We make handling equipment for sheet shops and sell it through dealers, who install and repair it. They ask for a six-axis robot arm, complete with its gripper, that loads sheets onto machine tables.

1. Reach: 1,700 mm from the swing axis to the wrist centre.
2. Payload: a 10 kg sheet anywhere in that reach, 720 x 520 mm and up to 12 mm thick.
3. Sheets are steel, aluminium or plastic, and some are perforated. They may lie 10 mm out of place, with their short ends overhanging the table by 50 mm. Only the outer 40 mm of their faces may be touched.
4. A sheet must stay held if power or air fails.
5. Speed: at least 150°/s on the three main axes and 240°/s on the wrist axes. Swing: at least 300° in all.
6. It bolts to pedestals with four M16 on a rectangle of 450 x 640 mm, and comes off them on a 350 mm square of four M16, which suits the dealers' stands. Tool face: ISO 9409-1-50-4-M6.
7. At most 350 kg with gripper and mounting, lifted from one point.
8. We buy the control cabinet (380 V mains, six servo drives, 24 V). It stands apart, and its cables must unplug at the robot's rear. Air is 6 bar.
9. The robot must know its position after a shutdown, and also while its standby supply is changed, which may take 10 minutes.
10. If a main axis runs away at full speed and load, it must be stopped mechanically, and a dealer must repair it with hand tools.
11. Dealers must be able to exchange the front half of the arm without rewiring.
12. Indoors, 5 to 40 °C, with dust and oil mist.
13. 300 a year. We have machining, welding, sheet-metal and assembly shops, and regular suppliers of forgings, castings, mouldings, extrusions, gears, electronics, heat treatment and coatings.

The designer's answer:

**Ten kilograms, two metres out**

The hard case is the arm at full stretch with the tool's axis level. I put the shoulder (J2) 150 mm ahead of the swing axis (J1) and make the lower arm 685 long. The wrist centre lies 870 along and 140 above the elbow (J3), which is 881 direct. Together that is 1,716 mm.

The sheet hangs 349 mm beyond the bend axis, J5: 117 to the flange and 232 down to the sheet. That is 10 × 9.81 × 0.349 = 34 N m. A 9 kg gripper centred 0.18 m out adds 16, its outside lines 2 and the wrist's own weight about 2, so J5 must hold 54 N m. J4 sees the same with the wrist bent square. The gripper's frame sits 58 mm beside the tool's axis, which raises this to 55 at worst and asks 11 N m of J6, rated at 25. A size 25 strain wave unit is rated at 63. Fingers 100 mm longer would give more room above the sheet, but they would ask 65.

For J2 I estimate the masses and levers: lower arm 44 kg at 0.25 m, elbow 25 at 0.8, forearm 14 at 1.3, wrist 4 at 1.6, gripper with its lines 10 at 1.8 and sheet 10 at 1.9. That makes 93 kg m, or 910 N m. A 3 kW motor of 9.55 N m through 121 to 1 gives 1,156, and about 920 after losses. The reducer carries 1,225. The same sum at J3 gives 380 N m against 400 from a 1.2 kW motor through 126 to 1. The brakes hold 16 × 121 = 1,940 and 5 × 126 = 630 N m before losses.

I consider driving the elbow from the shoulder through a parallel link. It would take the J3 motor and reducer, 10.5 kg, off the elbow and save 10.5 × 9.81 × 0.685 = 71 N m at J2, or 8%. For that I'd add a crank, a rod and their bearings, and lose folding range. The drive stays in the elbow.

The lower arm hangs on the right of the shoulder, with the J2 motor on the left. The elbow brings the forearm back to the centre plane, so the load hardly pulls sideways on the swing axis.

**Links**

At 300 a year, welded links would need jigs and stress relief, and die-casting tools for pieces this large would hardly be used. Sand castings suit, with draft of mostly 1.5° and machined seats. The base is grey iron; turntable and lower arm are ductile iron. Taken as a box of 97 × 128 with 8 mm walls, the arm's waist has a section modulus of about 117 cm³, so J2's peak of 2,700 N m gives 23 MPa. Stiffness decides here: aluminium in the same outline would bend 170/72 = 2.4 times as far. From the elbow outward the weight costs more, so those castings are A356, heat treated to T6 except for the covers.

Facing seats on one axis are bored in one set-up. The wrist body can't have that, because a wall parts its two J5 seats. Its second seat is bored from a spigot in the first, and a 0.15 mm bond gap at the hub takes up what error remains.

**Leads through joints that turn**

A motor on the swing axis would be simplest, but the leads would then wander round the base: 330° at a radius of 200 mm is 1.15 m of travel. I stand the 2 kW motor beside the axis instead, and gear it 23 to 77 onto a hollow cycloidal reducer. Eleven leads rise through a nylon liner of 42 mm bore and fill half of it. They twist 165° over 0.46 m, which is 359° a metre, and the cable is made for 360.

J4 is hollow too. Its motor sits above in the elbow's hump and drives through a belt. The wrist's leads part at three couplings behind a hatch, and their plugs pass through the 25 mm sleeve.

The J5 and J6 motors lie across the forearm. I could put the J6 motor straight behind its reducer, but its leads would then bend ±120° with J5. A belt, a shaft on the J5 axis and a pair of mitre gears avoid that. Shims set the gears' mesh, and the controller cancels the turn that J5 induces in J6.

**Holding a sheet full of holes**

Suction cups leak on perforated sheet, and magnets don't hold aluminium. Two jaws on miniature rails take the short edges, each with two fingers. A finger's hook reaches about 30 mm under the sheet and its roof 17 over it. Open, the hooks clear a centred sheet's ends by 18 mm. Flared corner guides gather a sheet that lies up to 13 mm off the other way.

Each jaw has a 20 mm air cylinder that pulls it shut: 264 mm² at 6 bar is 158 N. An end lock adds 215. I estimate 245 N on a jaw in a full-speed brake stop. Without current the valve's spring shuts the jaws; without supply air a non-return valve traps what is there.

The frame is slotted aluminium profile, 1,300 long. One end carries a spring retractor that keeps the gripper's air and signal line taut while J5 and J6 turn.

**When an axis runs away**

I estimate 162 kg m² about J1 at full stretch. At 195°/s that is about 940 J, far more than a small rubber block can take. So the rubber handles a slow overrun, and a fast one bends a steel pin. J1's is plain C45, 24.9 across: 24.9³/6 × 550 MPa = 1.42 kN m, and 940 J bends it 0.66 rad, or 38°. It stands in a well with room to lean, fast in a seat below. A slide hammer then draws it out by the thread in its top. J2 and J3 have pins on the same principle. The wrist axes have soft limits only.

**Putting it together**

The J1 reducer goes into the turntable, and the turntable onto the base, bolted from below. The mounting plate follows, then the J1 motor, the shoulder's drive, the lower arm, and the elbow with its drive. The J4 unit is built and its belt tensioned on the bench. Forearm, wrist and wrist motors come next, then harness, covers and gripper. A two-pin gauge fits holes on both sides of each joint at its zero.

O-rings and shaft seals close the cycloidal reducers' grease rooms, and flat gaskets keep the belt rooms dry. Two heavy-duty connectors at the rear take the cabinet's cables. A small board keeps the encoders' counts from a lithium cell. Its capacitor bridges a cell change: 0.47 F × 0.6 V / 0.36 mA = 780 s.

**Against the brief**

- Reach: met, 1,716 mm for 1,700 asked.
- Payload: to be tested. On estimated masses, with the gripper's outside lines, J2 to J5 hold it within their ratings: 910 of 920 N m at J2, 380 of 400 at J3 and 55 of 63 at J4 and J5. J2 and J3 have next to no reserve, so the parts must be weighed before release; if they are heavier, J2 needs a larger motor and J3 a larger drive.
- Sheet handling: met in geometry, with 13 and 18 mm of capture for 10 asked, and contact within 32 mm of the edge for 40 allowed. The fingers' give is to be tested, and how thin a sheet may be before it bows out of them has to be worked out.
- Holding without power or air: to be tested with trapped air, missed without it. Once trapped air has leaked away, the locks alone hold 215 N, short of the 245 N of the hardest stop. A pressure switch ahead of the gripper's non-return valve, where a burst line shows too, must stop the arm gently while the trapped air still holds, and keep it still; at rest the sheet pulls with 98 N at most. The gripper's terminal box has no free port, so the switch must share the jaw switches' input. Its tee in the air line, its place and its leads have to be worked out.
- Speed and swing: met by gearing. The slowest main axis makes 174°/s for 150 asked, the slowest wrist axis 272 for 240, and the swing is 330° for 300. The fastest motor turns 392/6 × 80 = 5,230 rpm of its 6,000.
- Mounting and tool face: met, with holes for M16 on 450 × 640 mm, four M16 on a 350 mm square and four M6 on a 50 mm circle.
- Mass: about 293 kg of 350 by estimate, with 48 for the plate and 10 for the gripper and its lines; met. An M16 thread on the shoulder takes an eyebolt good for 700 kg. The level hang, by estimate with J2 10° forward and J3 55° down, is to be tested.
- Cabinet and air: met for the cabinet's cables, with a separate earth lead screwed to the foot. The air hose arcs in from behind, outside the swing axis, and its slack over the whole swing is to be tested.
- Position: the cell is to keep it after a shutdown. For the 10 minutes of a cell change it isn't shown: the sum gives 13, or 10.4 with a capacitor that is 20% low, before leakage and a worn cell's lower voltage. A larger capacitor has to be worked out and added, with the cell, to the model's board, which is still bare.
- Runaway: to be tested for all three main axes, with the drawing of the bent pins, and missed for J2 in one pose. J3 folds to a soft limit of 63° below square. The forearm's right cover would meet the lower arm at 87°, which is 24° further; the gap to the rubber, the rubber's whole height and the pin's bend take 3 + 9 + 10 = 22°. With a limit of 75° the cover would strike first. The gripper doesn't allow that pose, but a bare arm could reach it. J2 is missed with the arm swung to the rear, where from 136° forward it strikes the live connector hoods before its stop. There the same sum is 3 + 16 + 9 = 28°, so its soft limit must come from 145° down to 108°. That moves the front buffer's lug out of the shoulder's bracket and across its cored eye. The new casting has to be worked out, and how low the arm then still reaches. All these sums leave out a drive that pushes on: J1's peak of 1,850 N m over some 0.13 rad adds 240 J. The pins, their wells, J2's 108° and J3's last 2° must be recalculated with it.
- Exchange of the front half: met for the leads. The air line has no joint at the elbow, so it is pulled from the valve's fitting and drawn back through the forearm.
- Dust, oil mist and temperature: to be tested, once the heat of the enclosed J3 to J6 motors at 40 °C is worked out.

Two more limits stay open. The J1 leads twist at their rating, so their life has to be tested or their clips set further apart. And the controller must bar the corners of the ranges, because the gripper's frame can reach the forearm; which corners is yet to be settled.

The model that follows has neither the pressure switch nor the earlier J2 stop yet, and both hold up its release.

design.py (build123d, millimetres) builds the pieces and their assembly, and ends with product, the parts list, where each made piece names the folder of its shop programs. Its other words: bodies: what moves as one, the first standing still; joins: how the copies of a body hold; joints: a tree, each at 0 in the pose drawn; stops: copies that meet at the end of a range; couples: gears, screws, belts and cables; cables: drawn only; order: each copy with the way it comes from, and how far; show: about six seconds of the product at work; stands: false if it is held, hung or bolted down; mounted: what a wall, door or bench holds; yearly: how many are made in a year; spec: the ratings, loads, sizes and flows of such a product; drives: what moves each axis; tools: tool points with their payload; unit: two parts of one bought reducer or screw. Part 1 of 6:

FILE: design.py
"""Six-axis industrial robot arm of 1,700 mm reach, with a frame gripper for sheets.

In each link's frame x runs to the robot's right, y along the link and z up."""

import math
from bisect import bisect
from functools import cache
from itertools import accumulate
from typing import NamedTuple

from build123d import *


# ---------------------------------------------------------------- axes
SHOULDER_Y, SHOULDER_Z = 150, 420  # J2 ahead of J1, and above the foot
ARM_LENGTH = 685  # J2 to J3
ELBOW_OFFSET, FOREARM_LENGTH = 140, 870  # J3 up to the J4 line, and along it to the wrist centre
WRIST_LENGTH = 117  # wrist centre to the flange's face
ARM_LEAN, FOREARM_DIP = 44, 19
J1_SWING, J4_ROLL, J5_BEND, J6_TURN = 165, 190, 120, 360  # each way
J2_BACK, J2_FORWARD, J3_DOWN, J3_UP = 80, 145, 63, 145
OVERRUN = 3  # from a soft limit of J2 or J3 to its buffer
PAYLOAD = 10  # kg in the gripper's jaws; with the gripper's own 9 kg the arm is of the 20 kg class
MASTER = (5, 7)  # a reamed hole on each side of every joint; a two-pin gauge enters both only at the joint's zero

# ---------------------------------------------------------------- shop practice
DRAFT = 1.5
LEAD_IN = 0.6  # chamfer at seats, spigots and shaft ends
EDGE_BREAK = 0.4  # on the cut edges that a hand meets; plates under 300 long are tumbled instead
PILOT_PLAY = 0.03  # off the diameter of each spigot
PRESS, DOWEL_PRESS, DOWEL_PLAY = 0.01, 0.03, 0.03  # a C3 bearing's seat on a steel shaft; a dowel's interference at one end and its play at the other
SLIP, BOND_GAP = 0.01, 0.15  # on the diameter: a seat in which a bearing slides (H7), and room for retaining compound
WARM_PRESS = 0.0005  # of the diameter, for a bearing in aluminium: the seat still grips at 70 C
CLOCK_PLAY = 0.2  # round a dowel that only clocks a piece which its pilot centres
GASKET, GASKET_SHEET = 1, 1.2  # as screwed down, and as cut
SHIM, SHEET, CAP_SHEET, THICK_SHEET, J4_PLATE_THICK = 0.3, 2.66, 3.04, 4.76, 6.35
PITCH = {3: 0.5, 4: 0.7, 5: 0.8, 6: 1, 8: 1.25, 10: 1.5, 12: 1.75, 16: 2}
CLEARANCE = {3: 3.4, 4: 4.5, 5: 5.5, 6: 6.6, 8: 9, 10: 11, 12: 13.5, 16: 18}
CAP_HEAD = {3: (5.5, 2.5), 4: (7, 3), 5: (8.5, 4), 6: (10, 5), 8: (13, 6), 10: (16, 8), 12: (18, 10), 16: (24, 14)}  # ISO 4762: head, key
BUTTON_HEAD = {4: (7.6, 2.5), 5: (9.5, 3), 8: (14, 5)}  # ISO 7380: head, key
FIXTURE_WELL = (16, 5)  # sink the screws that hold a casting while the face round them is milled
O_CORD, O_GROOVE_WIDE, O_GROOVE_DEEP = 2, 2.8, 1.5
RUNNING = 0.1  # on the diameter, between the fixed and the moving parts of a bought unit


# ---------------------------------------------------------------- bought drives
class Motor(NamedTuple):
    """An AC servo motor with brake and encoder. Its flange lies on z = 0 and its shaft points to +z."""

    name: str
    square: float
    flange: float
    pilot: float
    pilot_length: float
    pcd: float
    screw: int
    shaft: float
    shaft_length: float
    shoulder: float
    key: float
    stator: float
    brake: float
    encoder: float
    sockets: tuple
    kg: float


# All are wound for 400 V. The two large ones run up to 4,500 rpm and the others to 6,000; the axes' top speeds ask 4,000 and 5,230 at most.
J1_MOTOR = Motor("AC servo motor 130, 400 V, 2 kW, 6.4 N m, 3000 rpm, 24 V brake 12 N m, absolute encoder, thermal protector, with oil seal", 130, 12, 110, 6, 145, 8, 22, 57, 12, 6, 118, 40, 32, (23, 17), 9)
J2_MOTOR = Motor("AC servo motor 130, 400 V, 3 kW, 9.55 N m, 3000 rpm, 24 V brake 16 N m, absolute encoder, thermal protector, with oil seal", 130, 12, 110, 6, 145, 8, 22, 57, 12, 6, 170, 46, 42, (23, 17), 12.5)
J3_MOTOR = Motor("AC servo motor 80, 400 V, 1.2 kW, 4 N m, 3000 rpm, 24 V brake 5 N m, absolute encoder, thermal protector, with oil seal", 80, 8, 70, 3, 90, 6, 19, 35, 5, 6, 112, 36, 27, (12, 8), 4.2)
J4_MOTOR = WRIST_MOTOR = Motor("AC servo motor 60, 400 V, 400 W, 1.27 N m, 3000 rpm, 24 V brake 1.27 N m, absolute encoder, thermal protector", 60, 7, 50, 3, 70, 5, 14, 30, 8, 5, 70, 24, 18, (12, 8), 1.4)


class Reducer(NamedTuple):
    """A closed reducer with its output bearing. The flange's rear face lies on z = 0 and the output looks to +z."""

    name: str
    ratio: float
    od: float
    flange: float
    pcd: float
    holes: int
    screw: int
    body: float
    rear: float
    front: float
    out_d: float
    out_z: float
    out_pcd: float
    out_holes: int
    out_screw: int
    shaft: float
    bore: float
    hub: float
    hub_z: float
    hub_pcd: float
    kg: float


J1_REDUCER = Reducer("cycloidal reducer, hollow, size 100, 36.75 to 1, 980 N m", 36.75, 250, 20, 233, 12, 10, 199, 26, 36, 176, 42, 132, 9, 12, 72, 58, 104, -41, 88, 19.5)
J2_REDUCER = Reducer("cycloidal reducer, size 125, 121 to 1, 1225 N m", 121, 221, 18, 204, 16, 8, 186, 40, 36, 160, 44, 122, 12, 10, 36, 0, 0, 0, 0, 13.9)
J3_REDUCER = Reducer("cycloidal reducer, size 42, 126 to 1, 412 N m", 126, 159, 16, 146, 16, 6, 132, 34, 26, 114, 32, 88, 9, 10, 30, 0, 0, 0, 0, 6.3)
J4_REDUCER = J5_REDUCER = Reducer("strain wave reducer, hollow, size 25, 80 to 1, 63 N m, bore 29", 80, 115, 9, 102, 12, 4, 90, 27.5, 16, 76, 21, 57, 12, 4, 35, 29, 42, -33.5, 35.5, 2.05)
J6_REDUCER = Reducer("strain wave reducer, hollow, size 20, 50 to 1, 25 N m, bore 21", 50, 95, 8, 84, 12, 3, 74, 25.5, 15, 62, 19, 46, 8, 4, 26, 21, 34, -31.5, 27.5, 1.35)
# These motors close their grease rooms: an oil seal at the shaft, and the flat flange on an O-ring that lies in a groove of the casting
FACE_RINGS = {J1_MOTOR: 116, J2_MOTOR: 116, J3_MOTOR: 73}  # bores of the O-rings
CASE_RINGS, CARRIER_RINGS = {J1_REDUCER: 205, J2_REDUCER: 188, J3_REDUCER: 133}, {J1_REDUCER: 106, J2_REDUCER: 90, J3_REDUCER: 60}
OUTPUT_SEAT = 4  # depth of the pilot recess for a cycloidal carrier
WAVE_SEAT = 3  # and for a strain wave output
DOWEL, WAVE_DOWEL, FOOT_DOWEL = (6, 16), (3, 10), (10, 20)
J6_RING, J6_RING_Z = J6_REDUCER.body - 2 * O_GROOVE_DEEP, -6  # the O-ring on the J6 reducer's spigot
GREASE_WAY_D, GREASE_WAY_R = 8, 46  # through the J1 carrier and into the deck

# Belts and pulleys, HTD 5M
BELT_PITCH, BELT_WIDE, BELT_BACK, BELT_LAND = 5, 9, 1.17, 0.57
BELT_TOOTH = [(-1.5, 0), (-0.8, 1.9), (0.8, 1.9), (1.5, 0)]  # along the belt, below the land
GROOVE_WIDE, GROOVE_DEEP = 3.3, 2.16
PULLEY_TEETH = 36  # all three belts run one to one
J4_BELT, J5_BELT, J6_BELT = 60, 104, 142  # teeth
PULLEY_HUB, PULLEY_HUB_LENGTH, PULLEY_RIM, PULLEY_RIM_THICK, PULLEY_FACE = 26, 11, 61, 1.2, 10.3
# The two pulleys on the reducers' inputs clear the cases by 1.5 and stand 1.7 or more beyond the belt's float on each side; the J4 motor's pulley clears its case by 2.15.
PULLEY_WIDE, PULLEY_RECESS, PULLEY_WELL = 14, 4.5, 4  # a recess for the input's hub, and one for the screws' heads
PULLEY_SPACER = (14.1, 24, 5.5)  # brings the J5 motor's pulley in line with the reducer's
MOTOR_PLATE, J4_MOTOR_PLATE, SLOT_TRAVEL = (66, 100), (86, 66), 4


# ---------------------------------------------------------------- hard stops
class Pin(NamedTuple):
    """A stop pin of plain C45. It stands `proud` of its casting, free to `sway` in a well, and fast in the seat below the well."""

    d: float
    proud: float
    well: float
    seat: float
    sway: float


# Rubber takes a slow overrun. One at full speed and load bends the pin, which is then renewed; nothing else yields.
#        energy   lever   bend    force at 550..750 MPa   seat's edge, and what it bears   beside the seat
#   J1   940 J    43      38 deg  33..45 kN               330 of 750 MPa                   80 of 250 MPa
#   J2   800 J    39      32 deg  37..50 kN               350 of 520 MPa                   125 of 320 MPa
#   J3   300 J    37      24 deg  20..27 kN               230 of 300 MPa                   80 of 180 MPa
J1_PIN, J2_PIN, J3_PIN = Pin(25, 33, 35, 50, 25), Pin(25, 30, 39, 50, 15), Pin(20, 26, 28, 50, 14)
PIN_PLAY, PIN_ROOM, PIN_HEAD, PIN_SQUEEZE = 0.1, 5, 31, 0.5
KEEPER_D, KEEPER_WALL, KEEPER_LONG, KEEPER_OUT = 6, 1.2, 24, 8  # a spring pin, ISO 8752, stands out of each stop pin's foot and keeps it in its seat
PULLER_THREAD = (8, 10)  # in each stop pin's top, for the slide hammer that draws a bent pin straight out
J2_BUFFER, J3_BUFFER = (30, 40, 8, 20), (20, 15, 6, 10)  # across and long; the stud's thread and length

# ---------------------------------------------------------------- mounting plate and base
PLATE_THICK, PLATE_WIDE, PLATE_REAR, PLATE_FRONT, PLATE_CORNER = 15.88, 520, -360, 378, 25
ANCHOR_D, ANCHORS = 18, [(x, y) for x in (-225, 225) for y in (-305, 335)]
PLATE_EARTH_AT = (-246, -226)  # an M8 thread for the lead that bonds plate and pedestal
FOOT_SQUARE, FOOT_THICK, FOOT_CORNER, FOOT_BOLTS, FOOT_SEAT, FOOT_SEAT_D = 420, 23, 38, 350, 21.5, 36
FOOT_DOWELS, FOOT_SLOT = [(-188, 0), (188, 0)], 2  # the left dowel stands in a hole of the foot, the right one in a slot that is so much longer
EARTH_AT, EARTH_SEAT_D, EARTH_LUG, EARTH_D = (185, -120), 20, 1, 6
TOOTHED_WASHER = (6.4, 11, 0.7)  # DIN 6798 A for M6, drawn pressed flat and without its teeth
WASHER_16 = (17, 30, 3)
DRUM = [(0, 10, 0), (192, 10, 0), (191, 23, 0), (177, 26, 14), (160, 112, 200), (152, 174, 3), (0, 174, 0)]  # radius, height, blend
DRUM_ROOM = [(0, -30, 0), (165, -30, 0), (163, 26, 60), (147, 110, 12), (0, 110, 0)]
DRUM_WELL = [(98, 175, 0), (98, 131, 0), (136, 131, 5), (138, 175, 0)]  # round the reducer's flange
DECK_UNDER, DECK_TOP, DECK_BOSS, DECK_FACE_D, TUBE_SEAT_D = 112, 139, 196, 160, 57
BOX_WIDE, BOX_REAR, BOX_HIGH, BOX_ROUND, BOX_WALL = 250, -283, 155, 24, 11
BOX_BLEND = [(18, 178, 124, 90), (65, 169, 123, 88), (112, 159.5, 121.5, 82), (131, 157, 121, 72), (141, 156, 118.5, 56), (148, 155, 114, 38), (153, 154, 106, 18)]  # into the drum: height, the drum's radius, half width, blend
PANEL_Y, PANEL_Z, PANEL, PANEL_WINDOW = -287, 70, (198, 114), (172, 90)
DRAIN_Z, DRAIN_R, DRAIN_WELL = 121, 160, (18, 22)  # the J1 reducer's grease leaves through the deck, on the right
STOP_PAD_WIDE, STOP_PAD_Y, STOP_PAD_Z = 96, (-232, -164), 178
STOP_BOSS_WIDE, STOP_BOSS_Z = 70, 80  # under the pad, round the pin's seat and on to the drum
POST_D, POST_Y, POST_HIGH = 40, -258, 20
BUFFER, BUFFER_Y = (54, 36, 25), -203
STOP_BAR, STOP_BAR_WIDE, STOP_BAR_HEAD = (-75, 20), 36, 90  # its head covers the pin's well
# The tube's end is a 15 degree cone, as DIN 3760 asks, and its spigot is in the seat before the cone meets the seal's lip.
J1_TUBE = [(48, -5), (81, -5), (81, 0), (TUBE_SEAT_D - PILOT_PLAY, 0), (TUBE_SEAT_D - PILOT_PLAY, 24), (55, 26), (55, 151), (51.2, 158), (48, 158)]  # diameter, height
LINER_BORE, LINER_D, LINER_Z, LINER_END, LINER_FLANGE, LINER_BELL = 42, 46.5, 273, 103, 4, 4  # lines the tube and turns with the turntable
LINER_SCREWS = [(-7, -44), (7, -44)]
BUNDLE_CLIP_AT = (27, -150, 55)
TUBE_RING, TUBE_RING_Z = TUBE_SEAT_D - 2 * O_GROOVE_DEEP, 7  # the O-ring on the tube's spigot
CONNECTOR_X, CONNECTOR_WIDE, CONNECTOR_HIGH, CONNECTOR_FLANGE = (-60, -6), 43, 73, 93  # heavy-duty connector, size 10 B
CONNECTOR_CUT, CONNECTOR_SCREWS, CONNECTOR_SOCKET, CONNECTOR_HOOD = (35, 60), (32, 83), 29, 68
BOARD, BOARD_CORNER, BOARD_X, BOARD_SCREWS, BOARD_STANDOFF = (60, 80, 1.6), 3, 52, (51, 71), (4.2, 25)
HOLDER_AT, HOLDER_HOLES, HOLDER_HOLE_D = (12, -26), [(-6, 2.75), (6, 49.23)], 2.64  # holder for one AA cell
DOOR, DOOR_WINDOW, DOOR_SCREWS = (46, 84), (30, 62), [(0, -36.5), (0, 36.5)]  # over the cell

# ---------------------------------------------------------------- turntable
TABLE_UNDER, TABLE_PARTING = 177, 220
TABLE = [(0, 220, 0), (195, 220, 0), (194.5, 235, 4), (175, 238, 12), (173, 300, 3), (165, 300, 3), (163, 226, 8), (112, 226, 8), (110, 262, 10), (0, 262, 0)]  # radius, height, blend
TABLE_FLAT = 184  # a flat on the flange's right side; turned to the rear, it lets the J1 stop pin out
NECK_R, NECK_GROOVE = 154, (129, 145, 205)
GEAR_ROOM_D, GEAR_ROOM_TOP, PINION_ROOM_D, PINION_ROOM_Z = 192, 248, 92, (214, 254)
GEAR_MODULE, PINION_TEETH, WHEEL_TEETH, BACKLASH = 2, 23, 77, 0.1
WHEEL_WIDE, PINION_WIDE, PINION_HUB, PINION_END, PINION_BORE_D, WHEEL_PILOT = 18, 22, 36, 59, 58, 6
J1_MOTOR_ANGLE, J1_MOTOR_Z, J1_PAD = 190, 275, 136
J1_SEAL, TUBE_HOLE_D = (55, 72, 8), 61
TAB_ANGLE, TAB_REACH, TAB_WIDE = -51, 245, 46
RIM_GAP = (122, 74, 244)  # beyond this x and y the rim is let down to this height, for the lower arm's overrun
LUG_WIDE, LUG_LONG, LUG_REACH, LUG_UNDER = 30, 72, 220, 186  # meets the J1 buffer two degrees past the soft limit
EAR_ANGLE, EAR_TOP, EAR_FOOT, CLIP_ANGLE, CLIP_TOP, POST_R = -102, 382, 96, -33, 320, 160
LEAD_POSTS = [((14, -100, 312), -35), ((-72, 92, 296), 245)]  # for the leads of J1 and J2: the top, and the clip's turn
GRIP_POST_R = 118  # its clip grips the harness's leads before they enter the conduit
RING_D, RING_LEFT, RING_RIGHT, RING_RECESS = 246, -20, 105, 180
J2_MOTOR_X, J2_WALL, J2_SEAT_X, SHAFT_HOLE_D = 0, 18, 68, 104
CORE_X, BORE_JOINT = 32, (J2_MOTOR_X + J2_WALL) / 2  # the shoulder's two cores meet at these x, outside the ring and in its bore, and its draft runs from there
BRACKET_RIGHT, STOP_R, J2_BUFFER_X = 74, 150, 91
J2_LUGS, J2_LUG_R = (36, 56), (85, 174)  # each J2 buffer stands on a cast lug: how thick the rear and the front one are, and their radii
# An M16 eyebolt (DIN 580, 700 kg) on top of the shoulder lifts the arm. By estimate it hangs level with J2 10 degrees forward and J3 55 down.
LIFT_PAD, LIFT_THREAD = (36, 11), (16, 29)
BRACKET = [(32, 410, 0), (52, 330, 60), (46, 222, 0), (172, 222, 0), (226, 262, 30), (266, 390, 0)]  # y, z, blend
BRACKET_WINDOW = [(80, 268, 8), (84, 304, 8), (120, 286, 60), (152, 284, 8), (146, 244, 8), (118, 244, 8), (106, 268, 8)]
BRACKET_EYE = (200, 294, 26)  # y, z, across: cores out the bracket's front leg

# ---------------------------------------------------------------- lower arm
ARM_ROWS = [  # along the arm; inner and outer face; half depth
    (-104, 120, 204, 104),
    (16, 120, 238, 104),
    (60, 120, 252, 102),
    (190, 130, 250, 84),
    (300, 136, 244, 70),
    (420, 130, 227, 64),
    (550, 117, 212, 65),
    (628, 110, 185, 70),
    (682, 110, 152, 73),
    (758, 110, 148, 73),
]
ARM_FULLNESS, ARM_WALL = 4.5, 8
HUB_D, HUB_THICK, HUB_BOLT_FACE, HUB_MOUTH_D, HUB_BOSS_D, HUB_COVER_X, HUB_POCKET_D = 232, 18, 134, 148, 172, 210, 178
HEAD_D, HEAD_THICK, HEAD_BOLT_FACE, HEAD_MOUTH_D, HEAD_BOSS_D, HEAD_COVER_X, HEAD_POCKET_D = 156, 16, 128, 110, 132, 156, 138
HEAD_POCKET_DEEP = 38
PIN_BOSS, PIN_PILLAR = 56, 26  # round the J2 stop pin's seat, and on to the outer wall
ARM_CLIPS = [(250, 252), (430, 231)]  # along the arm, and the pad's face
ARM_PIP, ARM_PIP_AT = (14, 16), (204, 404, 72)  # the small boss on the arm's back: across and high, and its top
BLOCK_R, BLOCK_ANGLE, BLOCK_THICK, BLOCK_DOWEL = (84, 110), 29, 19.05, (12, 24)  # the J3 stop block, with a buffer at each end

# ---------------------------------------------------------------- elbow
ELBOW_FRONT, ELBOW_HALF, ELBOW_ROUND, ELBOW_WALL = 340, 75, 28, 7
ELBOW_TOP, ELBOW_CHIN = 244, 52
ELBOW = [(380, ELBOW_CHIN, 30), (380, ELBOW_TOP, 30), (74, ELBOW_TOP, 42), (48, 138, 70), (-56, 42, 40), (-40, -52, 40), (22, -76, 60), (302, ELBOW_CHIN, 60)]  # y, z, blend
BARREL_D, BARREL_LEFT, BARREL_MOUTH_D = 165, -78, 134
J3_MOTOR_X, J3_WALL, J3_SEAT_X, J3_SHAFT_HOLE_D = 20, 16, 76, 64
J3_DRAIN_PCD = 96  # plugged holes beside the J3 motor, which also hold the casting on the mill
ELBOW_FRONT_WALL, ELBOW_MOUTH_D, ELBOW_MOUTH_WIDE, ELBOW_MOUTH_TOP = 16, 114, 88, 235
GLAND_AT, GLAND_PLATE, GLAND_WINDOW_D = (82, 112, 166), 72, 56
ELBOW_CLIP_AT = (78, 165, 200)
LOOP_CLIP_AT = (-56, 212, 132)  # grips the wrist's leads behind their plugs; its screw is reached through the hatch
J3_BOSS, J3_BOSS_X = 44, -24  # round each J3 stop pin: across, and its far end
HATCH_AT, HATCH, HATCH_WINDOW = (78, 252, 160), (136, 96), (112, 72)  # the way to the J4 belt and to the plugs of the wrist's leads
ACCESS_SEAT, ACCESS_BOSS = (14, 2), (22, 11)  # four plugged holes in the hump let a long key reach the J4 motor plate's screws
COUPLING_X, COUPLING_PITCH, COUPLING_REACH, COUPLING_BRACKET = -15, 24, 24, (74, 15, 40)  # the wrist's leads part on a bracket behind the hatch cover
COUPLING_M, COUPLING_STUD, COUPLING_FLANGE, COUPLING_PLUG = 16, 12, 4, (15, 36)
CUP_LENGTH, CUP_WALL, CUP_FLANGE, CUP_ROUND, CUP_SCREWS, CUP_SCALLOP = 122, 5, 10, 16, 147, 16
# The J4 housing's flange shuts the belt room, and is laid on the elbow in anaerobic flange sealant
NOSE_LENGTH, NOSE_SQUARE, NOSE_CORNER, NOSE_FLANGE, NOSE_BOLTS, NOSE_GRIP = 120, 142, 18, 14, 108, 31
NOSE_ROOM = [(0, -20, 0), (41, -20, 0), (41, 27, 0), (60, 27, 6), (60, 84, 10), (44, 94, 0), (44, 140, 0), (0, 140, 0)]
DOWEL_X = 65
THIN_BEARING, J4_SEAL, J4_BEARING_Z = (80, 100, 10), (80, 100, 10), 98
SPINDLE_LENGTH, SPINDLE_FLOOR, SPINDLE_FLANGE_D, SPINDLE_FLANGE, SPINDLE_BORE, SPINDLE_PCD = 108, 10, 104, 8, 70, 88
J4_SLEEVE = [(25, -82), (28, -82), (28, 0), (46, 0), (46, 4), (28, 4), (25, 1)]
J4_STANDOFF, J4_STANDOFFS = 55, [(x, y) for x in (-37, 37) for y in (-8, 12)]

# ---------------------------------------------------------------- forearm and wrist
FOREARM = [(75, 64, 60), (-318, 64, 26), (-386, -76, 26), (75, -62, 60)]  # y, z, blend, from the wrist centre
FOREARM_HALF, FOREARM_WALL, FOREARM_SIDE = 70, 7, 8
NECK_D, NECK_END, NECK_WALL, NECK_ROOM_D, NECK_HOLE_D = 116, -404, 12, 102, 62
FORK_GAP, FORK_ROOT, FORK_WINDOW, FORK_COVER = 99, -108, (74, 96), (88, 122)
FIXTURE_AT = [(-126, 30), (-325, -48)]  # y, z: holes under the side covers, for the screws of the milling fixture
MOTOR_WINDOW = (70, 66)
WRIST_CLIP_AT, CLIP_ACCESS_D = (-317, -22), 12  # holds the wrist's leads inside the left wall
COVER_HIGH, COVER_WALL, COVER_ROUND, COVER_GRIP, COVER_BOSS_D = 45, 5, 14, 31, 14
COVER_SCREWS = [(65, 0), (-50, 54), (-218, 54), (-323, 30), (-359, -45), (-218, -61), (-50, -56)]
HOSE_IN_Y, HOSE_OUT_Y = -218, -128
J5_SEAT_X, J5_BEARING_X = -65, 54
WRIST_HALF, WRIST_HIGH, WRIST_FRONT, WRIST_ROUND, WRIST_BOSS_D = 47, 100, 81, 9, 86
WRIST_BORE, WRIST_WALL, WRIST_THROAT, WRIST_PORT_Y = 65, 10, 46, 42
SHAFT_BEARING, HUB_LENGTH, HUB_TOP, HUB_SCREW_PCD = (12, 28, 8), 29, 20, 72.5
SHAFT_SPACER, HUB_SHOULDER, BORE_CIRCLIP, SHAFT_FLOAT = (12.1, 16, 16), 3, (29.4, 1.3, 1.2), 0.2  # the circlip's groove and thickness
HUB_RING, HUB_RING_Z, HUB_FLOAT = WRIST_BORE - 2 * O_GROOVE_DEEP, -5, 1  # the hub's O-ring, and the room between its collar and the bearing
MITRE_MODULE, MITRE_TEETH, MITRE_FACE, MITRE_BACK, MITRE_HUB, MITRE_BORE, MITRE_PIN, MITRE_PIN_Z = 1.5, 20, 7, 28, 22, 10, 3, 23.5
SHAFT_END, SHAFT_KEY, CIRCLIP = 102, (4, 16, 90), (11.5, 1.1)
FLANGE_D, FLANGE_RIM, FLANGE_RECESS, FLANGE_PCD, FLANGE_PIN = 76, 63, 31.5, 50, 6  # ISO 9409-1-50-4-M6

# ---------------------------------------------------------------- gripper
FRAME_X, BAR_LENGTH, BAR_Y, CROSS_X, PROFILE = -58, 1300, 200, 170, 30
SLOT_WIDE, SLOT_LIP, SLOT_ROOM, SLOT_DEEP, PROFILE_CORE, PROFILE_CELL = 8.2, 2.2, 16.5, 9, 6.8, 4.6  # 30 x 30 profile, slot 8, with hollow corners
END_CAP, END_CAP_STUD = 2, (PROFILE_CORE + 0.03, 12)  # covers each sawn end of the long bars, within their length
ADAPTER, ADAPTER_SINK = (2 * CROSS_X + PROFILE, 110, 9.53), 2
RAIL, RAIL_PITCH, RAIL_SINK, CARRIAGE, CARRIAGE_SCREWS, CARRIAGE_TOP = (120, 15, 10), 40, 4.5, (58.8, 32, 12), (25, 25), 16  # miniature rail 15 with a long carriage
JAW_X, JAW_STROKE, JAW_THICK, JAW_END, JAW_WAIST, JAW_TONGUE = 300, 50, 12.7, (40, 68), 20, 18
# Each finger takes the sheet's edge in a mouth: the hook carries it, the roof keeps it down, and a rubber pad at the back squeezes it with 45 N.
# A brake stop at full speed puts 245 N on one jaw, whose cylinder and end lock hold 373. The fingers then give less than 5 mm across the sheet and 8 along it,
# of the 17 that the roofs and the 29 that the hooks reach over it.
LOAD = (720, 520, 12)  # the sheet, and its greatest thickness
FINGER_Y, FINGER_BACK, FINGER_THICK, FINGER_FOOT, FINGER_LEG, FINGER_GUSSET = 239, 402, 15.88, 15, (21, 14), 30
MOUTH_Z, MOUTH_HIGH, HOOK_THICK, HOOK_REACH, ROOF_REACH, MOUTH_LEAD = -238, LOAD[2] + 2, 7, 32, 17, (10, 4)  # the lead-in's run and rise
FINGER_PAD, PAD_SQUEEZE = (12.7, 5.8), 1.3  # square and thickness; pad and finger share the squeeze
CORNER_HIGH, CORNER_PLAY, CORNER_REACH, CORNER_FLARE = 26, 3, 13, (24, 25)  # a guide at each corner centres a sheet that lies up to 13 mm off; its flare's length and angle
CYLINDER_BORE, CYLINDER_D, CYLINDER_LENGTH, CYLINDER_NOSE, ROD_D, ROD_OUT, ROD_THREAD = 20, 27, 118, (22, 20), 8, 24, 20  # ISO 6432
BRACKET_WIDE, BRACKET_REACH, BRACKET_SCREW_Y = 52, 22, 19
JUNCTION, JUNCTION_AT, JUNCTION_PORTS = (76, 24, 15), (0, 38), (-21, -7, 7, 21)  # joins coil, sheet sensor and jaw switches to the control cable
VALVE, VALVE_X = (60, 27, 18), -125
HOSE_POST_X, HOSE_POST, POST_EYE, EYE = 230, (12, 47), 19, (16, 28)  # the eye's height over the post, its inside and its outside
LINE_CLIP_AT, BAR_CLIP_X = (80, -40), 180  # the line's clips, under the adapter plate and on the rear bar
REEL_X, REEL, REEL_FOOT, REEL_ANGLE, SHEAVE_R, SHEAVE_OUT = 562, (60, 26), (-72, 28, 3), 45, 31, 75  # the line's retractor and its pulley, inside the front bar's end
SENSOR_X, SENSOR_PLATE, SENSOR = -50, (46, 80), (30, 60)

# ---------------------------------------------------------------- cables
HARNESS_D, HARNESS_BORE, HOSE_D, LINE_D, AIR_D, CONTROL_D = 34.5, 29, 18, 10, 6, 4
CLIP_BAND, CLIP_WIDE, CLIP_LEG, CLIP_REACH = 2.8, 17, 2, 9.5
POWER_D, LEAD_D, ENCODER_D, SIGNAL_D, SWITCH_D, TUBING_D = 13, 9, 6, 8.5, 3, 4  # screened torsion cables: 4 x 2.5 and 4 x 0.75 mm2, each with a brake pair; 3 pairs; 17 cores
LEAD_BUNDLE, HARNESS_BUNDLE, J1_BUNDLE = 19, 26, 35  # the circles that the leads pack into, and so the bores of their clips
HARNESS_GLAND, HOSE_GLAND, AIR_GLAND = 40, 25, 16  # M x 1.5
SOCKET_BOSS, SOCKET_DEEP, SOCKET_PITCH = 5, 6, 26


# ================================================================ places, holes and screws
X, Y, Z = Vector(1, 0, 0), Vector(0, 1, 0), Vector(0, 0, 1)
UP = (Align.CENTER, Align.CENTER, Align.MIN)
DOWN = (Align.CENTER, Align.CENTER, Align.MAX)
FLIP = Rot(180, 0, 0)
LEAN = math.tan(math.radians(DRAFT))


def facing(at, normal):
    """A place on a face: z is the face's normal, and on an upright face y points up."""
    return Location(Plane(at, x_dir=X if abs(normal.Z) > 0.999 else Z.cross(normal), z_dir=normal))


def polar(radius, angle):
    return radius * math.cos(math.radians(angle)), radius * math.sin(math.radians(angle))


def circle(pcd, count, start=0):
    return [polar(pcd / 2, start + 360 * k / count) for k in range(count)]


def corners(wide, high):
    return [(-wide / 2, -high / 2), (wide / 2, -high / 2), (wide / 2, high / 2), (-wide / 2, high / 2)]


def spots(place, points, z=0):
    return [place * Pos(x, y, z) for x, y in points]


def side(x):
    return Plane.YZ.offset(x)


class Holes(NamedTuple):
    """Like holes, each going in against the z of its place.

    kind: drill (through), blind, tap, tap through, ream (blind), bore (flat floor) or seat (a bore that fits, with a lead-in)."""

    at: list
    d: float
    depth: float
    kind: str = "drill"
    pitch: float = 0

    @property
    def lead(self):
        return self.pitch or PITCH[self.d]

    @property
    def drill(self):
        return round(self.d - self.lead + 0.01, 1) if self.kind.startswith("tap") else round(self.d - 0.2, 1) if self.kind == "ream" else self.d

    @property
    def drilled(self):
        """How deep the drill's full diameter goes."""
        return self.depth + (2 * self.lead if self.kind == "tap" else 0.5 * (self.kind == "ream"))


class Screws(NamedTuple):
    """Screws through `grip` of metal into threads whose mouths lie on `seat`; the heads are toward its +z."""

    body: str
    seat: Location
    points: list
    m: int
    length: float
    grip: float
    standard: str = "ISO4762"

    @property
    def heads(self):
        return spots(self.seat, self.points, self.grip)

    def taps(self, through=0):
        depth = through or math.ceil(self.length - self.grip + max(1, 1.5 * PITCH[self.m]))
        return Holes(spots(self.seat, self.points), self.m, depth, "tap through" if through else "tap")

    def passages(self, seat=Location(), depth=0):
        """The clearance holes, in a piece whose joint face lies on `seat`."""
        return Holes(spots(seat, self.points, self.grip), CLEARANCE[self.m], depth or self.grip)


def bore(place, d, depth, kind="bore"):
    return Holes([place], d, depth, kind)


class Well(NamedTuple):
    """A milled slot along the x of its place; `long` lies between its two centres."""

    at: Location
    wide: float
    long: float
    depth: float


def pin_well(pin, place, both_ways=True):
    return Well(place * Pos(0 if both_ways else pin.sway / 2, 0, 0), pin.d + PIN_ROOM, pin.sway * (1 + both_ways), pin.well)


def pin_seat(pin, place):
    return bore(place * Pos(0, 0, -pin.well), pin.d, pin.seat, "seat")


def pin_floor(pin):
    return Pos(0, 0, -pin.well - pin.seat)


def keeper_holes(pin, *places):
    return Holes([place * pin_floor(pin) for place in places], KEEPER_D, KEEPER_OUT + 1, "blind")


def keepers(pin, *places):
    return [place * pin_floor(pin) * Pos(0, 0, -KEEPER_OUT) for place in places]


def master(*at_and_normal):
    """Holes for the zero gauge: a point on the skin and the skin's normal, for each."""
    return Holes([facing(at, Vector(normal)) for at, normal in at_and_normal], *MASTER, "ream")


def radial(centre, radius, angle):
    """A point on a barrel that lies along x, and the normal there."""
    way = Vector(0, *polar(1, angle))
    return Vector(centre) + way * radius, way


def dowel_of(reducer):
    return DOWEL if reducer in CASE_RINGS else WAVE_DOWEL


def dowel_point(reducer):
    """Between two of the output's screws."""
    return Pos(*polar(reducer.out_pcd / 2, 720 / reducer.out_holes), 0)


def clock_hole(seat, reducer):
    """For the output's dowel, in the piece that lies on `seat`."""
    d, length = dowel_of(reducer)
    return Holes([seat * dowel_point(reducer) * FLIP], d + CLOCK_PLAY, length / 2 + 1, "blind")


def warm_seat(bearing):
    return round(bearing[1] * (1 - WARM_PRESS) - 0.004, 2)


def hole_shape(holes):
    r, depth = holes.d / 2, holes.depth
    outline = [(0, 0), (r, 0), (r, -depth), (0, -depth)]
    if holes.kind == "seat":
        outline[1:2] = [(r + LEAD_IN, 0), (r, -LEAD_IN)]
    if holes.kind in ("tap", "ream", "blind"):
        core = holes.drill / 2
        outline[3:] = [(core, -depth), (core, -holes.drilled)] * (core < r) + [(0, -holes.drilled - 0.6 * core)]
    return Solid.revolve(Face(Wire.make_polygon([(x, 0, z) for x, z in outline])), 360, Axis.Z)


def drill(*groups):
    """Takes the holes out of the part that is being built."""
    for holes in groups:
        with Locations(holes.at):
            add(hole_shape(holes), mode=Mode.SUBTRACT)


def sink(*wells):
    """Takes the wells out of the part that is being built."""
    for well in wells:
        add(well.at * Solid.extrude(slot_outline(well.wide, well.long).face(), -Z * well.depth), mode=Mode.SUBTRACT)


def threads(*groups, male=False):
    return [{"male": male, "d": h.d, "pitch": h.lead, "from": list(p.position), "to": list((p * Pos(0, 0, -h.depth)).position)} for h in groups for p in h.at]


# ================================================================ shapes that many pieces use
def blended(points, plane=Plane.XY, inset=0):
    """A sketch through points (u, v, radius of the corner), drawn in by `inset`."""
    with BuildSketch() as sketch:
        Polygon(*[p[:2] for p in points], align=None)
        for u, v, radius in points:
            if radius:
                fillet(sketch.vertices().sort_by_distance((u, v, 0))[0], radius)
        if inset:
            offset(amount=-inset)
    return plane * sketch.sketch


def slot_outline(wide, long):
    with BuildSketch() as sketch:
        SlotCenterToCenter(long, wide)
    return sketch.sketch


def broken(profile):
    """A turned profile (diameter, z), listed anticlockwise, with a lead-in at each square outside corner."""
    points, out = [Vector(d / 2, z) for d, z in profile], []
    for a, b, c in zip(points[-1:] + points, points, points[1:] + points[:1]):
        square = (b - a).normalized().cross((c - b).normalized()).Z > 0.99
        size = min(LEAD_IN, (b - a).length / 3, (c - b).length / 3)
        out += [b + (a - b).normalized() * size, b + (c - b).normalized() * size] if square and b.X and size > 0.45 else [b]
    return [(round(2 * p.X, 3), round(p.Y, 3)) for p in out]


def turned(profile):
    return Plane.XZ * Face(Wire.make_polygon([(d / 2, z) for d, z in profile]))


def drum(place, d, high, round_edge=0.0):
    """A cast boss: d across at its face on `place`, growing by the draft over `high` behind it."""
    root = d / 2 + high * LEAN
    return place * Solid.revolve(blended([(0, -high, 0), (root, -high, 0), (d / 2, 0, round_edge), (0, 0, 0)], Plane.XZ).face(), 360, Axis.Z)


def rod(place, d, start, end):
    return place * Pos(0, 0, min(start, end)) * Solid.make_cylinder(d / 2, abs(end - start))


def slab(sketch, half, round_edge=0.0):
    """A cast body from its outline in the parting plane x = 0, with draft both ways and rounded edges."""
    with BuildPart() as body:
        extrude(sketch, half, dir=X, taper=DRAFT)
        if round_edge:
            fillet(body.edges().group_by(Axis.X)[-1], round_edge)
        mirror(about=Plane.YZ)
    return body.part


def half_section(y, x0, x1, depth, fullness, sense):
    """One half of a link's outline across y: a full oval that leans in from the parting z = 0 by the draft."""
    middle, half, lean = (x0 + x1) / 2, (x1 - x0) / 2, depth * LEAN
    turns = [k * math.pi / 400 for k in range(401)]
    rise = [math.sin(t) ** (2 / fullness) if 0 < k < 400 else 0 for k, t in enumerate(turns)]
    fine = [Vector(middle + (half - lean * r) * math.copysign(abs(math.cos(t)) ** (2 / fullness), math.cos(t)), y, sense * depth * r) for t, r in zip(turns, rise)]
    run = [0, *accumulate((b - a).length for a, b in zip(fine, fine[1:]))]
    marks = [(bisect(run, s := run[-1] * k / 12) - 1, s) for k in range(1, 12)]
    points = [fine[0], *(fine[i] + (fine[i + 1] - fine[i]) * ((s - run[i]) / (run[i + 1] - run[i])) for i, s in marks), fine[-1]]
    ways = [Vector(-lean, 0, way * sense * depth).normalized() * (run[-1] / 12) for way in (1, -1)]
    return Edge.make_spline(points, ways, parameters=list(range(13)), scale=False)


def evened(rows, count=40):
    """Rows at even steps, on curves that pass through the given ones and never overshoot them."""
    steps = [math.hypot(b[0] - a[0], max(abs(v - u) for u, v in zip(a[1:], b[1:]))) for a, b in zip(rows, rows[1:])]
    rates = [[(v - u) / h for u, v in zip(a, b)] for a, b, h in zip(rows, rows[1:], steps)]
    slopes = [rates[0], *([2 * p * q / (p + q) if p * q > 0 else 0 for p, q in zip(a, b)] for a, b in zip(rates, rates[1:])), rates[-1]]
    out = []
    for i in range(count):
        s, k = i * sum(steps) / (count - 1), 0
        while k < len(steps) - 1 and s > steps[k]:
            s, k = s - steps[k], k + 1
        t, h = s / steps[k], steps[k]
        out.append([(1 + 2 * t) * (1 - t) ** 2 * a + t * (1 - t) ** 2 * h * p + t * t * (3 - 2 * t) * b + t * t * (t - 1) * h * q for a, b, p, q in zip(rows[k], rows[k + 1], slopes[k], slopes[k + 1])])
    return out


def barrel_end(row, way):
    y, x0, x1, depth = row
    return [(y + way * depth * (1 - math.sqrt(1 - f * f)), x0, x1, depth * f) for f in (0.12, 0.2, 0.3, 0.4, 0.5, 0.6, 0.7, 0.8, 0.87, 0.93, 0.97, 0.99, 1)]


def lofted(rows, fullness):
    return Solid.make_loft([Wire([half_section(*row, fullness, sense) for sense in (1, -1)]) for row in evened(rows)])


def involute(module, teeth, backlash, steps=4):
    """One flank from root to tip: (radius, angle from the tooth's middle), at 20 degrees of pressure."""
    pitch, pressure = module * teeth / 2, math.radians(20)
    base, root, tip = pitch * math.cos(pressure), pitch - 1.25 * module, pitch + module
    start = (math.pi * module / 2 - backlash) / (2 * pitch) + math.tan(pressure) - pressure
    radii = [max(base, root) + (tip - max(base, root)) * k / steps for k in range(steps + 1)]
    flank = [(r, math.degrees(start - math.tan(a := math.acos(base / r)) + a)) for r in radii]
    return [(root, flank[0][1])] * (root < base) + flank


def gear_outline(teeth):
    flank = involute(GEAR_MODULE, teeth, BACKLASH)
    low, middle, high = flank[0], flank[len(flank) // 2], flank[-1]
    with BuildSketch() as sketch:
        with BuildLine():
            for k in range(teeth):
                angle = 360 * k / teeth
                for hand in (-1, 1):
                    ThreePointArc(*[polar(r, angle + hand * a) for r, a in (low, middle, high)])
                Line(polar(high[0], angle - high[1]), polar(high[0], angle + high[1]))
                Line(polar(low[0], angle + low[1]), polar(low[0], angle + 360 / teeth - low[1]))
        make_face()
    return sketch.sketch


PULLEY_R = PULLEY_TEETH * BELT_PITCH / (2 * math.pi)


def belt_centres(belt):
    """The distance between the pulleys' axes that a belt of so many teeth sets."""
    return BELT_PITCH * (belt - PULLEY_TEETH) / 2


def pulley_grooves():
    with BuildSketch() as sketch:
        with PolarLocations(PULLEY_R - BELT_LAND - GROOVE_DEEP + GROOVE_WIDE, PULLEY_TEETH):
            SlotOverall(2 * GROOVE_WIDE, GROOVE_WIDE)
    return sketch.sketch


def strip(path, thick, wide):
    """A bent strip: its middle line (x, z), bent at an inner radius of one thickness."""
    points = [Vector(p) for p in path]
    normals = [Z.cross(b - a).normalized() for a, b in zip(points, points[1:])]
    turns = [0, *(math.copysign(1, a.cross(b).Z) for a, b in zip(normals, normals[1:])), 0]
    mitres = [normals[0], *((a + b) / (1 + a.dot(b)) for a, b in zip(normals, normals[1:])), normals[-1]]
    edges = [[(*tuple(p + m * (hand * thick / 2))[:2], abs(turn) * thick * (1.5 - hand * turn / 2)) for p, m, turn in zip(points, mitres, turns)] for hand in (-1, 1)]
    return Solid.extrude(blended(edges[0] + edges[1][::-1], Plane.XZ.offset(wide / 2)).face(), Y * wide)


BASE = Pos(0, 0, PLATE_THICK)
J2_AT = Vector(0, SHOULDER_Y, SHOULDER_Z)
ARM = BASE * Location(J2_AT, (90 - ARM_LEAN, 0, 0))
ELBOW_FRAME = Location((ARM * Pos(0, ARM_LENGTH, 0)).position, (-FOREARM_DIP, 0, 0))
FORE = ELBOW_FRAME * Pos(0, FOREARM_LENGTH, ELBOW_OFFSET)
WRIST = FORE * Rot(FOREARM_DIP - 90, 0, 0)
TOOL = WRIST * Pos(0, WRIST_LENGTH, 0) * Rot(90, 0, 0)
JAWS = [TOOL * Pos(FRAME_X, 0, 0) * Rot(0, 0, turn) for turn in (0, 180)]  # right, left
FRAMES = {  # the frame in which each body's screws are given
    "base": BASE, "turntable": BASE, "J1 input": BASE, "J1 rotor": BASE, "J2 rotor": BASE, "lower arm": ARM,
    "elbow": ELBOW_FRAME, "J3 rotor": ELBOW_FRAME, "J4 input": ELBOW_FRAME, "J4 rotor": ELBOW_FRAME,
    "forearm": FORE, "J5 input": FORE, "J5 rotor": FORE, "J6 rotor": FORE,
    "wrist": WRIST, "J6 input": WRIST, "J6 shaft": WRIST, "tool": TOOL, "right jaw": JAWS[0], "left jaw": JAWS[1],
}

# ---------------------------------------------------------------- seats on base and turntable
PANEL_SEAT = facing((0, PANEL_Y, PANEL_Z), -Y)
PANEL_PLATE = PANEL_SEAT * Pos(0, 0, GASKET)
BOARD_SEAT = PANEL_PLATE * Pos(BOARD_X, 0, THICK_SHEET - BOARD_STANDOFF[1]) * FLIP
DOOR_X = BOARD_X + HOLDER_AT[0]
DOOR_SEAT = PANEL_PLATE * Pos(DOOR_X, 0, THICK_SHEET)
EARTH_SEAT = Pos(*EARTH_AT, FOOT_SEAT)
LUG_SEAT = EARTH_SEAT * Rot(0, 0, 90)
J1_PIN_SEAT = Pos(0, BUFFER_Y, STOP_PAD_Z)
STOP_BAR_SEAT = J1_PIN_SEAT * Rot(0, 0, 90)
J1_BUFFER_SEAT = J1_PIN_SEAT * Pos(0, 0, THICK_SHEET)
BUNDLE_CLIP_SEAT = facing(BUNDLE_CLIP_AT, -Z)
J1_SEAT = facing((0, 0, TABLE_UNDER), -Z) * Rot(0, 0, 195 - J1_MOTOR_ANGLE)  # the pinion stands between two case screws
J1_CENTRES = GEAR_MODULE * (PINION_TEETH + WHEEL_TEETH) / 2
J1_MOTOR_SEAT = Rot(0, 0, J1_MOTOR_ANGLE) * Pos(J1_CENTRES, 0, J1_MOTOR_Z)
J1_INPUT = Rot(0, 0, J1_MOTOR_ANGLE) * facing((0, 0, TABLE_UNDER), -Z)
WHEEL_SEAT = J1_INPUT * Pos(0, 0, J1_REDUCER.hub_z) * FLIP
DECK_SEAT = facing((0, 0, DECK_UNDER), -Z)
DRAIN_WAY = J1_SEAT.x_axis.direction  # between two of the carrier's screws
DRAIN_SEAT = facing(DRAIN_WAY * (DRAIN_R - DRAIN_WELL[1]) + Z * DRAIN_Z, DRAIN_WAY)
J2_SEAT = facing(J2_AT + X * J2_SEAT_X, X)
J2_MOTOR_SEAT = facing(J2_AT + X * J2_MOTOR_X, -X)
J2_STOPS = [  # where the pin's axis lies as it meets a buffer, and which way it moves along the y there
    (facing(J2_AT + X * CORE_X, X) * Rot(0, 0, 90 + hand * (limit + OVERRUN)) * Pos(STOP_R, 0, 0), hand) for limit, hand in ((J2_BACK, 1), (J2_FORWARD, -1))
]
LUG_FACE = J2_PIN.d / 2 + J2_BUFFER[1]  # from the pin's axis
J2_BUFFER_SEATS = [place * Pos(0, hand * LUG_FACE, J2_BUFFER_X - CORE_X) * Rot(hand * (90 - DRAFT), 0, 0) for place, hand in J2_STOPS]
LIFT_SEAT = Pos(CORE_X, SHOULDER_Y, SHOULDER_Z + RING_D / 2 + LIFT_PAD[1])
EAR_SEAT = Pos(*polar(POST_R, EAR_ANGLE), EAR_TOP) * Rot(0, 0, 180)
CLIP_SEAT = Rot(0, 0, CLIP_ANGLE) * Pos(POST_R, 0, CLIP_TOP) * Rot(0, 0, 90)
GRIP_SEAT = CLIP_SEAT * Pos((HARNESS_BUNDLE - HARNESS_D) / 2, POST_R - GRIP_POST_R, (HARNESS_D - HARNESS_BUNDLE) / 2)  # its clip is in line with the conduit's
J1_PORTS = [Pos(*polar(70, angle), TABLE[-1][1]) for angle in (-40, -85)]
LEAD_CLIP_SEATS = [Pos(at) * Rot(0, 0, turn) for at, turn in LEAD_POSTS]
LINER_SEAT = Pos(0, 0, LINER_Z)

LINER_PAD = LINER_SEAT * Pos(0, LINER_SCREWS[0][1], 0)


def ring_r(x):
    """The outside of the shoulder's ring."""
    return RING_D / 2 - abs(x - CORE_X) * LEAN


J2_PORTS = [facing(*radial(J2_AT + X * (J2_WALL + 5), ring_r(J2_WALL + 5) + 0.2, angle)) for angle in (160, 0)]

# ---------------------------------------------------------------- seats on the lower arm
CARRIER_X, J3_CARRIER_X = J2_SEAT_X + J2_REDUCER.out_z, J3_SEAT_X + J3_REDUCER.out_z
HUB_X, HEAD_X = CARRIER_X - OUTPUT_SEAT, J3_CARRIER_X - OUTPUT_SEAT


def on_hub(x, normal=X):
    return facing((x, 0, 0), normal)


def on_head(x, normal=X):
    return facing((x, ARM_LENGTH, 0), normal)


J2_PIN_SEAT = facing((HUB_X, STOP_R, 0), -X) * Rot(0, 0, 90)
ARM_PORTS = [on_hub(HUB_BOLT_FACE + 2), on_head(HEAD_BOLT_FACE + 2)]  # the grease leaves J2 and J3 on the far side from their nipples
BLOCK_SEAT, J3_STOP_R = on_head(HEAD_X, -X), sum(BLOCK_R) / 2
BLOCK_SCREWS = [polar(J3_STOP_R, hand * BLOCK_ANGLE / 2) for hand in (-1, 1)]
BLOCK_DOWEL_AT = Pos(J3_STOP_R, 0, 0)
BLOCK_ENDS = [Rot(0, 0, hand * BLOCK_ANGLE) * facing((J3_STOP_R, 0, BLOCK_THICK / 2), Y * hand) for hand in (-1, 1)]  # in the block's frame
ARM_CLIP_SEATS = [[facing((x, y, 0), X) * Rot(0, 0, turn) * Pos(d + CLIP_REACH + CLIP_BAND + 1, 0, 0) for y, x in ARM_CLIPS] for d, turn in ((HARNESS_D, -90), (HOSE_D, 90))]

# ---------------------------------------------------------------- seats on the elbow
J3_SEAT = on_hub(J3_SEAT_X)
J3_MOTOR_SEAT = on_hub(J3_MOTOR_X, -X)
CUP_SEAT = on_hub(BARREL_LEFT, -X) * Rot(0, 0, -FOREARM_DIP)
J3_ANGLE = ARM_LEAN - FOREARM_DIP  # above square to the lower arm
PIN_SPAN = BLOCK_ANGLE + math.degrees(math.asin((J3_BUFFER[1] + J3_PIN.d / 2) / J3_STOP_R))
J3_PIN_SEATS = [  # an overrun bends each pin toward the other
    J3_SEAT * Rot(0, 0, angle) * Pos(J3_STOP_R, 0, 0) * Rot(0, 0, turn) for angle, turn in ((J3_DOWN + OVERRUN + PIN_SPAN - 90, 90), (270 - J3_UP - OVERRUN - PIN_SPAN, -90))
]
J3_PORTS = [facing((J3_MOTOR_X + J3_WALL + 2, *polar(BARREL_D / 2 - 0.5, angle)), Vector(0, *polar(1, angle))) for angle in (169, -79)]
J3_DRAINS = spots(J3_MOTOR_SEAT, circle(J3_DRAIN_PCD, 4))
GLAND_SEAT, HATCH_SEAT = facing(GLAND_AT, X), facing(HATCH_AT, X)
GLAND_PLATE_SEAT = GLAND_SEAT * Pos(0, 0, GASKET)
ELBOW_CLIP_SEAT = facing(ELBOW_CLIP_AT, X) * Rot(0, 0, -90)
LOOP_CLIP_SEAT = facing(LOOP_CLIP_AT, X) * Rot(0, 0, 90)
J4_SEAT = facing((0, ELBOW_FRONT, ELBOW_OFFSET), Y)
J4_CENTRES, J5_CENTRES, J6_CENTRES = belt_centres(J4_BELT), belt_centres(J5_BELT), belt_centres(J6_BELT)
J4_PLATE_SEAT = J4_SEAT * Pos(0, J4_CENTRES, -J4_STANDOFF - J4_PLATE_THICK)
J4_PULLEY_SEAT = J4_SEAT * Pos(0, 0, J4_REDUCER.hub_z) * FLIP
BELT_Z = PULLEY_HUB_LENGTH + PULLEY_RIM_THICK + PULLEY_FACE / 2  # from the end of a pulley's hub
COUPLING_SEAT = HATCH_SEAT * Pos(COUPLING_X, 0, GASKET) * Rot(0, 0, 90)
COUPLING_PLACES = [facing((COUPLING_BRACKET[1] - THICK_SHEET, y, -COUPLING_REACH), -X) for y in (COUPLING_PITCH, 0, -COUPLING_PITCH)]  # in the bracket's frame: signals, J5, J6


def hump_rear(x, z):
    """The y of the elbow's skin at the back of its hump."""
    (y1, z1, _), (y0, z0, _) = ELBOW[2:4]
    return y0 + (y1 - y0) * (z - z0) / (z1 - z0) + abs(x) * LEAN


ACCESS_SEATS = [facing((x, round(hump_rear(x, z) + ACCESS_SEAT[1]), z), -Y) for x, above in J4_STANDOFFS for z in [ELBOW_OFFSET + J4_CENTRES + above]]

# ---------------------------------------------------------------- seats on forearm and wrist
J4_OUTPUT = facing((0, ELBOW_FRONT + J4_REDUCER.out_z - FOREARM_LENGTH, 0), Y)
SPINDLE_END = J4_OUTPUT * Pos(0, 0, SPINDLE_LENGTH)
SPINDLE_SCREWS = [polar(SPINDLE_PCD / 2, top + angle) for top in (90, 270) for angle in (-45, -15, 15, 45)]
FORK_SEAT = facing((0, FORK_ROOT, 0), Y)
J5_SEAT = on_hub(J5_SEAT_X)
J5_OUTPUT_X = J5_SEAT_X + J5_REDUCER.out_z
J5_PULLEY_SEAT = J5_SEAT * Pos(0, 0, J5_REDUCER.hub_z) * FLIP
WRIST_MOTOR_SEATS = [facing((-FOREARM_HALF, -J5_CENTRES, 0), -X), facing((FOREARM_HALF, -J6_CENTRES, 0), X)]
LEFT_SIDE, RIGHT_SIDE = on_hub(-FOREARM_HALF, -X), on_hub(FOREARM_HALF)
LEFT_SCREWS = [(-y, z) for y, z in COVER_SCREWS]
HOSE_IN, HOSE_OUT = Pos(0, HOSE_IN_Y, 63), facing((0, HOSE_OUT_Y, -66.5), -Z)
WRIST_CLIP_SEAT = facing((FOREARM_SIDE - FOREARM_HALF, *WRIST_CLIP_AT), X) * Rot(0, 0, -90)
# A shim under the hub and one under the J6 reducer set the mesh of the two mitre gears; each is picked at assembly.
HUB_AT, J6_AT = WRIST_HALF + SHIM, WRIST_FRONT + SHIM
HUB_FACE, J6_FACE = on_hub(WRIST_HALF), facing((0, WRIST_FRONT, 0), Y)
J6_SEAT = facing((0, J6_AT, 0), Y)
WRIST_PORTS = [facing((0, WRIST_PORT_Y, hand * WRIST_HIGH / 2), Z * hand) for hand in (1, -1)]
HUB_SEAT = on_hub(HUB_AT)
J6_INPUT = J6_SEAT * Rot(0, 0, 180 / MITRE_TEETH)  # a gap of its mitre gear faces a tooth of the other
J6_STUB_SEAT = J6_INPUT * Pos(0, 0, J6_REDUCER.hub_z) * FLIP
FLANGE_THICK = WRIST_LENGTH - J6_AT - J6_REDUCER.out_z

# ---------------------------------------------------------------- seats on the gripper
BAR_TOP = ADAPTER_SINK - ADAPTER[2]
BAR_UNDER = BAR_TOP - PROFILE
JAW_TOP = BAR_UNDER - CARRIAGE_TOP
JAW_UNDER, ROD_Z = JAW_TOP - JAW_THICK, JAW_TOP - JAW_THICK / 2
CYLINDER_SEAT = facing((CROSS_X + BRACKET_REACH - CAP_SHEET, 0, ROD_Z), X)  # in a jaw's frame
ROD_NUT, CYLINDER_NUT = (13, 4), (27, 8)  # across flats and thick
TONGUE_X = CYLINDER_SEAT.position.X + ROD_OUT + JAW_STROKE / 2 + ROD_NUT[1] + 2  # the jaws stand at half stroke
RAIL_SEATS = [facing((JAW_X, y, BAR_UNDER), -Z) for y in (-BAR_Y, BAR_Y)]
VALVE_SEAT = facing((VALVE_X, 0, BAR_TOP), -Z)
SENSOR_SEAT = facing((SENSOR_X, -BAR_Y, BAR_UNDER), -Z)
SENSOR_AT = (0, -40)
HOSE_POST_SEAT = Pos(HOSE_POST_X, -BAR_Y, BAR_TOP)
EYE_SEAT = HOSE_POST_SEAT * Pos(0, 0, HOSE_POST[1])
LINE_CLIP_SEAT = facing((*LINE_CLIP_AT, BAR_TOP), -Z)
BAR_CLIP_SEAT = Pos(BAR_CLIP_X, -BAR_Y, BAR_TOP) * Rot(0, 0, -90)
JUNCTION_SEAT = facing((*JUNCTION_AT, BAR_TOP), -Z)
REEL_SEAT = facing((REEL_X, BAR_Y - PROFILE / 2, BAR_TOP - PROFILE / 2), -Y)
REEL_AXIS = facing((0, 0, REEL[0] / 2 + 1), Y) * Rot(0, 0, REEL_ANGLE)  # in the retractor's frame; its cord leaves along x
EDGE_X = LOAD[0] / 2 + JAW_STROKE / 2  # where the sheet's edge lies in a shut jaw
MOUTH_BACK, MOUTH_MIDDLE = EDGE_X - PAD_SQUEEZE + FINGER_PAD[1], MOUTH_Z + MOUTH_HIGH / 2
FINGER_PLACES = [Pos(0, hand * FINGER_Y + FINGER_THICK / 2, 0) * Rot(90, 0, 0) for hand in (-1, 1)]
CORNER_SEATS = [facing((FINGER_BACK, hand * FINGER_Y, MOUTH_MIDDLE), X) * Rot(0, 0, 90 - 90 * hand) for hand in (-1, 1)]
SHEET_MIDDLE = TOOL * Pos(FRAME_X, 0, MOUTH_Z)


def under_bars(points):
    """Points of both jaws' frames, seen from below in the tool's frame."""
    return [(FRAME_X + hand * x, hand * y) for hand in (1, -1) for x, y in points]


def case_screws(body, seat, reducer, length, shim=0.0):
    return Screws(body, seat, circle(reducer.pcd, reducer.holes), reducer.screw, length, reducer.flange + shim)


def output_screws(body, seat, reducer, length, grip):
    return Screws(body, seat, circle(reducer.out_pcd, reducer.out_holes, 180 / reducer.out_holes), reducer.out_screw, length, grip)


def motor_screws(body, seat, motor, length):
    return Screws(body, seat, circle(motor.pcd, 4, 45), motor.screw, length, motor.flange)


def clip_screw(body, seat):
    return Screws(body, seat, [(0, 0)], 6, 10, CLIP_LEG)


PLATE_SLOTS = corners(44, 86)
PINION_WASHER, INPUT_SCREW_Z = (6.6, 28, 2), {J2_REDUCER: 74, J3_REDUCER: 52}
# Cap screws are of class 12.9 and button heads of 10.9. They go in with thread lock, as do the stop pins and set screws; the earth screw has a toothed washer instead.
SCREWS = {
    "Foot bolt": [Screws("base", Location(), corners(FOOT_BOLTS, FOOT_BOLTS), 16, 40, FOOT_SEAT + WASHER_16[2])],
    "Earth screw": [Screws("base", EARTH_SEAT, [(0, 0)], 6, 10, EARTH_LUG + TOOTHED_WASHER[2])],
    "J1 carrier screw": [output_screws("base", J1_SEAT * Pos(0, 0, J1_REDUCER.out_z), J1_REDUCER, 45, TABLE_UNDER - J1_REDUCER.out_z - DECK_UNDER)],
    "Cable tube screw": [Screws("base", DECK_SEAT, circle(68, 4, 45), 4, 12, -J1_TUBE[0][1])],
    "Connector plate screw": [Screws("base", PANEL_SEAT, corners(184, 102) + [(0, -51), (0, 51)], 5, 14, GASKET + THICK_SHEET)],
    "Connector screw": [Screws("base", PANEL_PLATE * Pos(x, 0, THICK_SHEET), corners(*CONNECTOR_SCREWS), 4, 8, 4) for x in CONNECTOR_X],
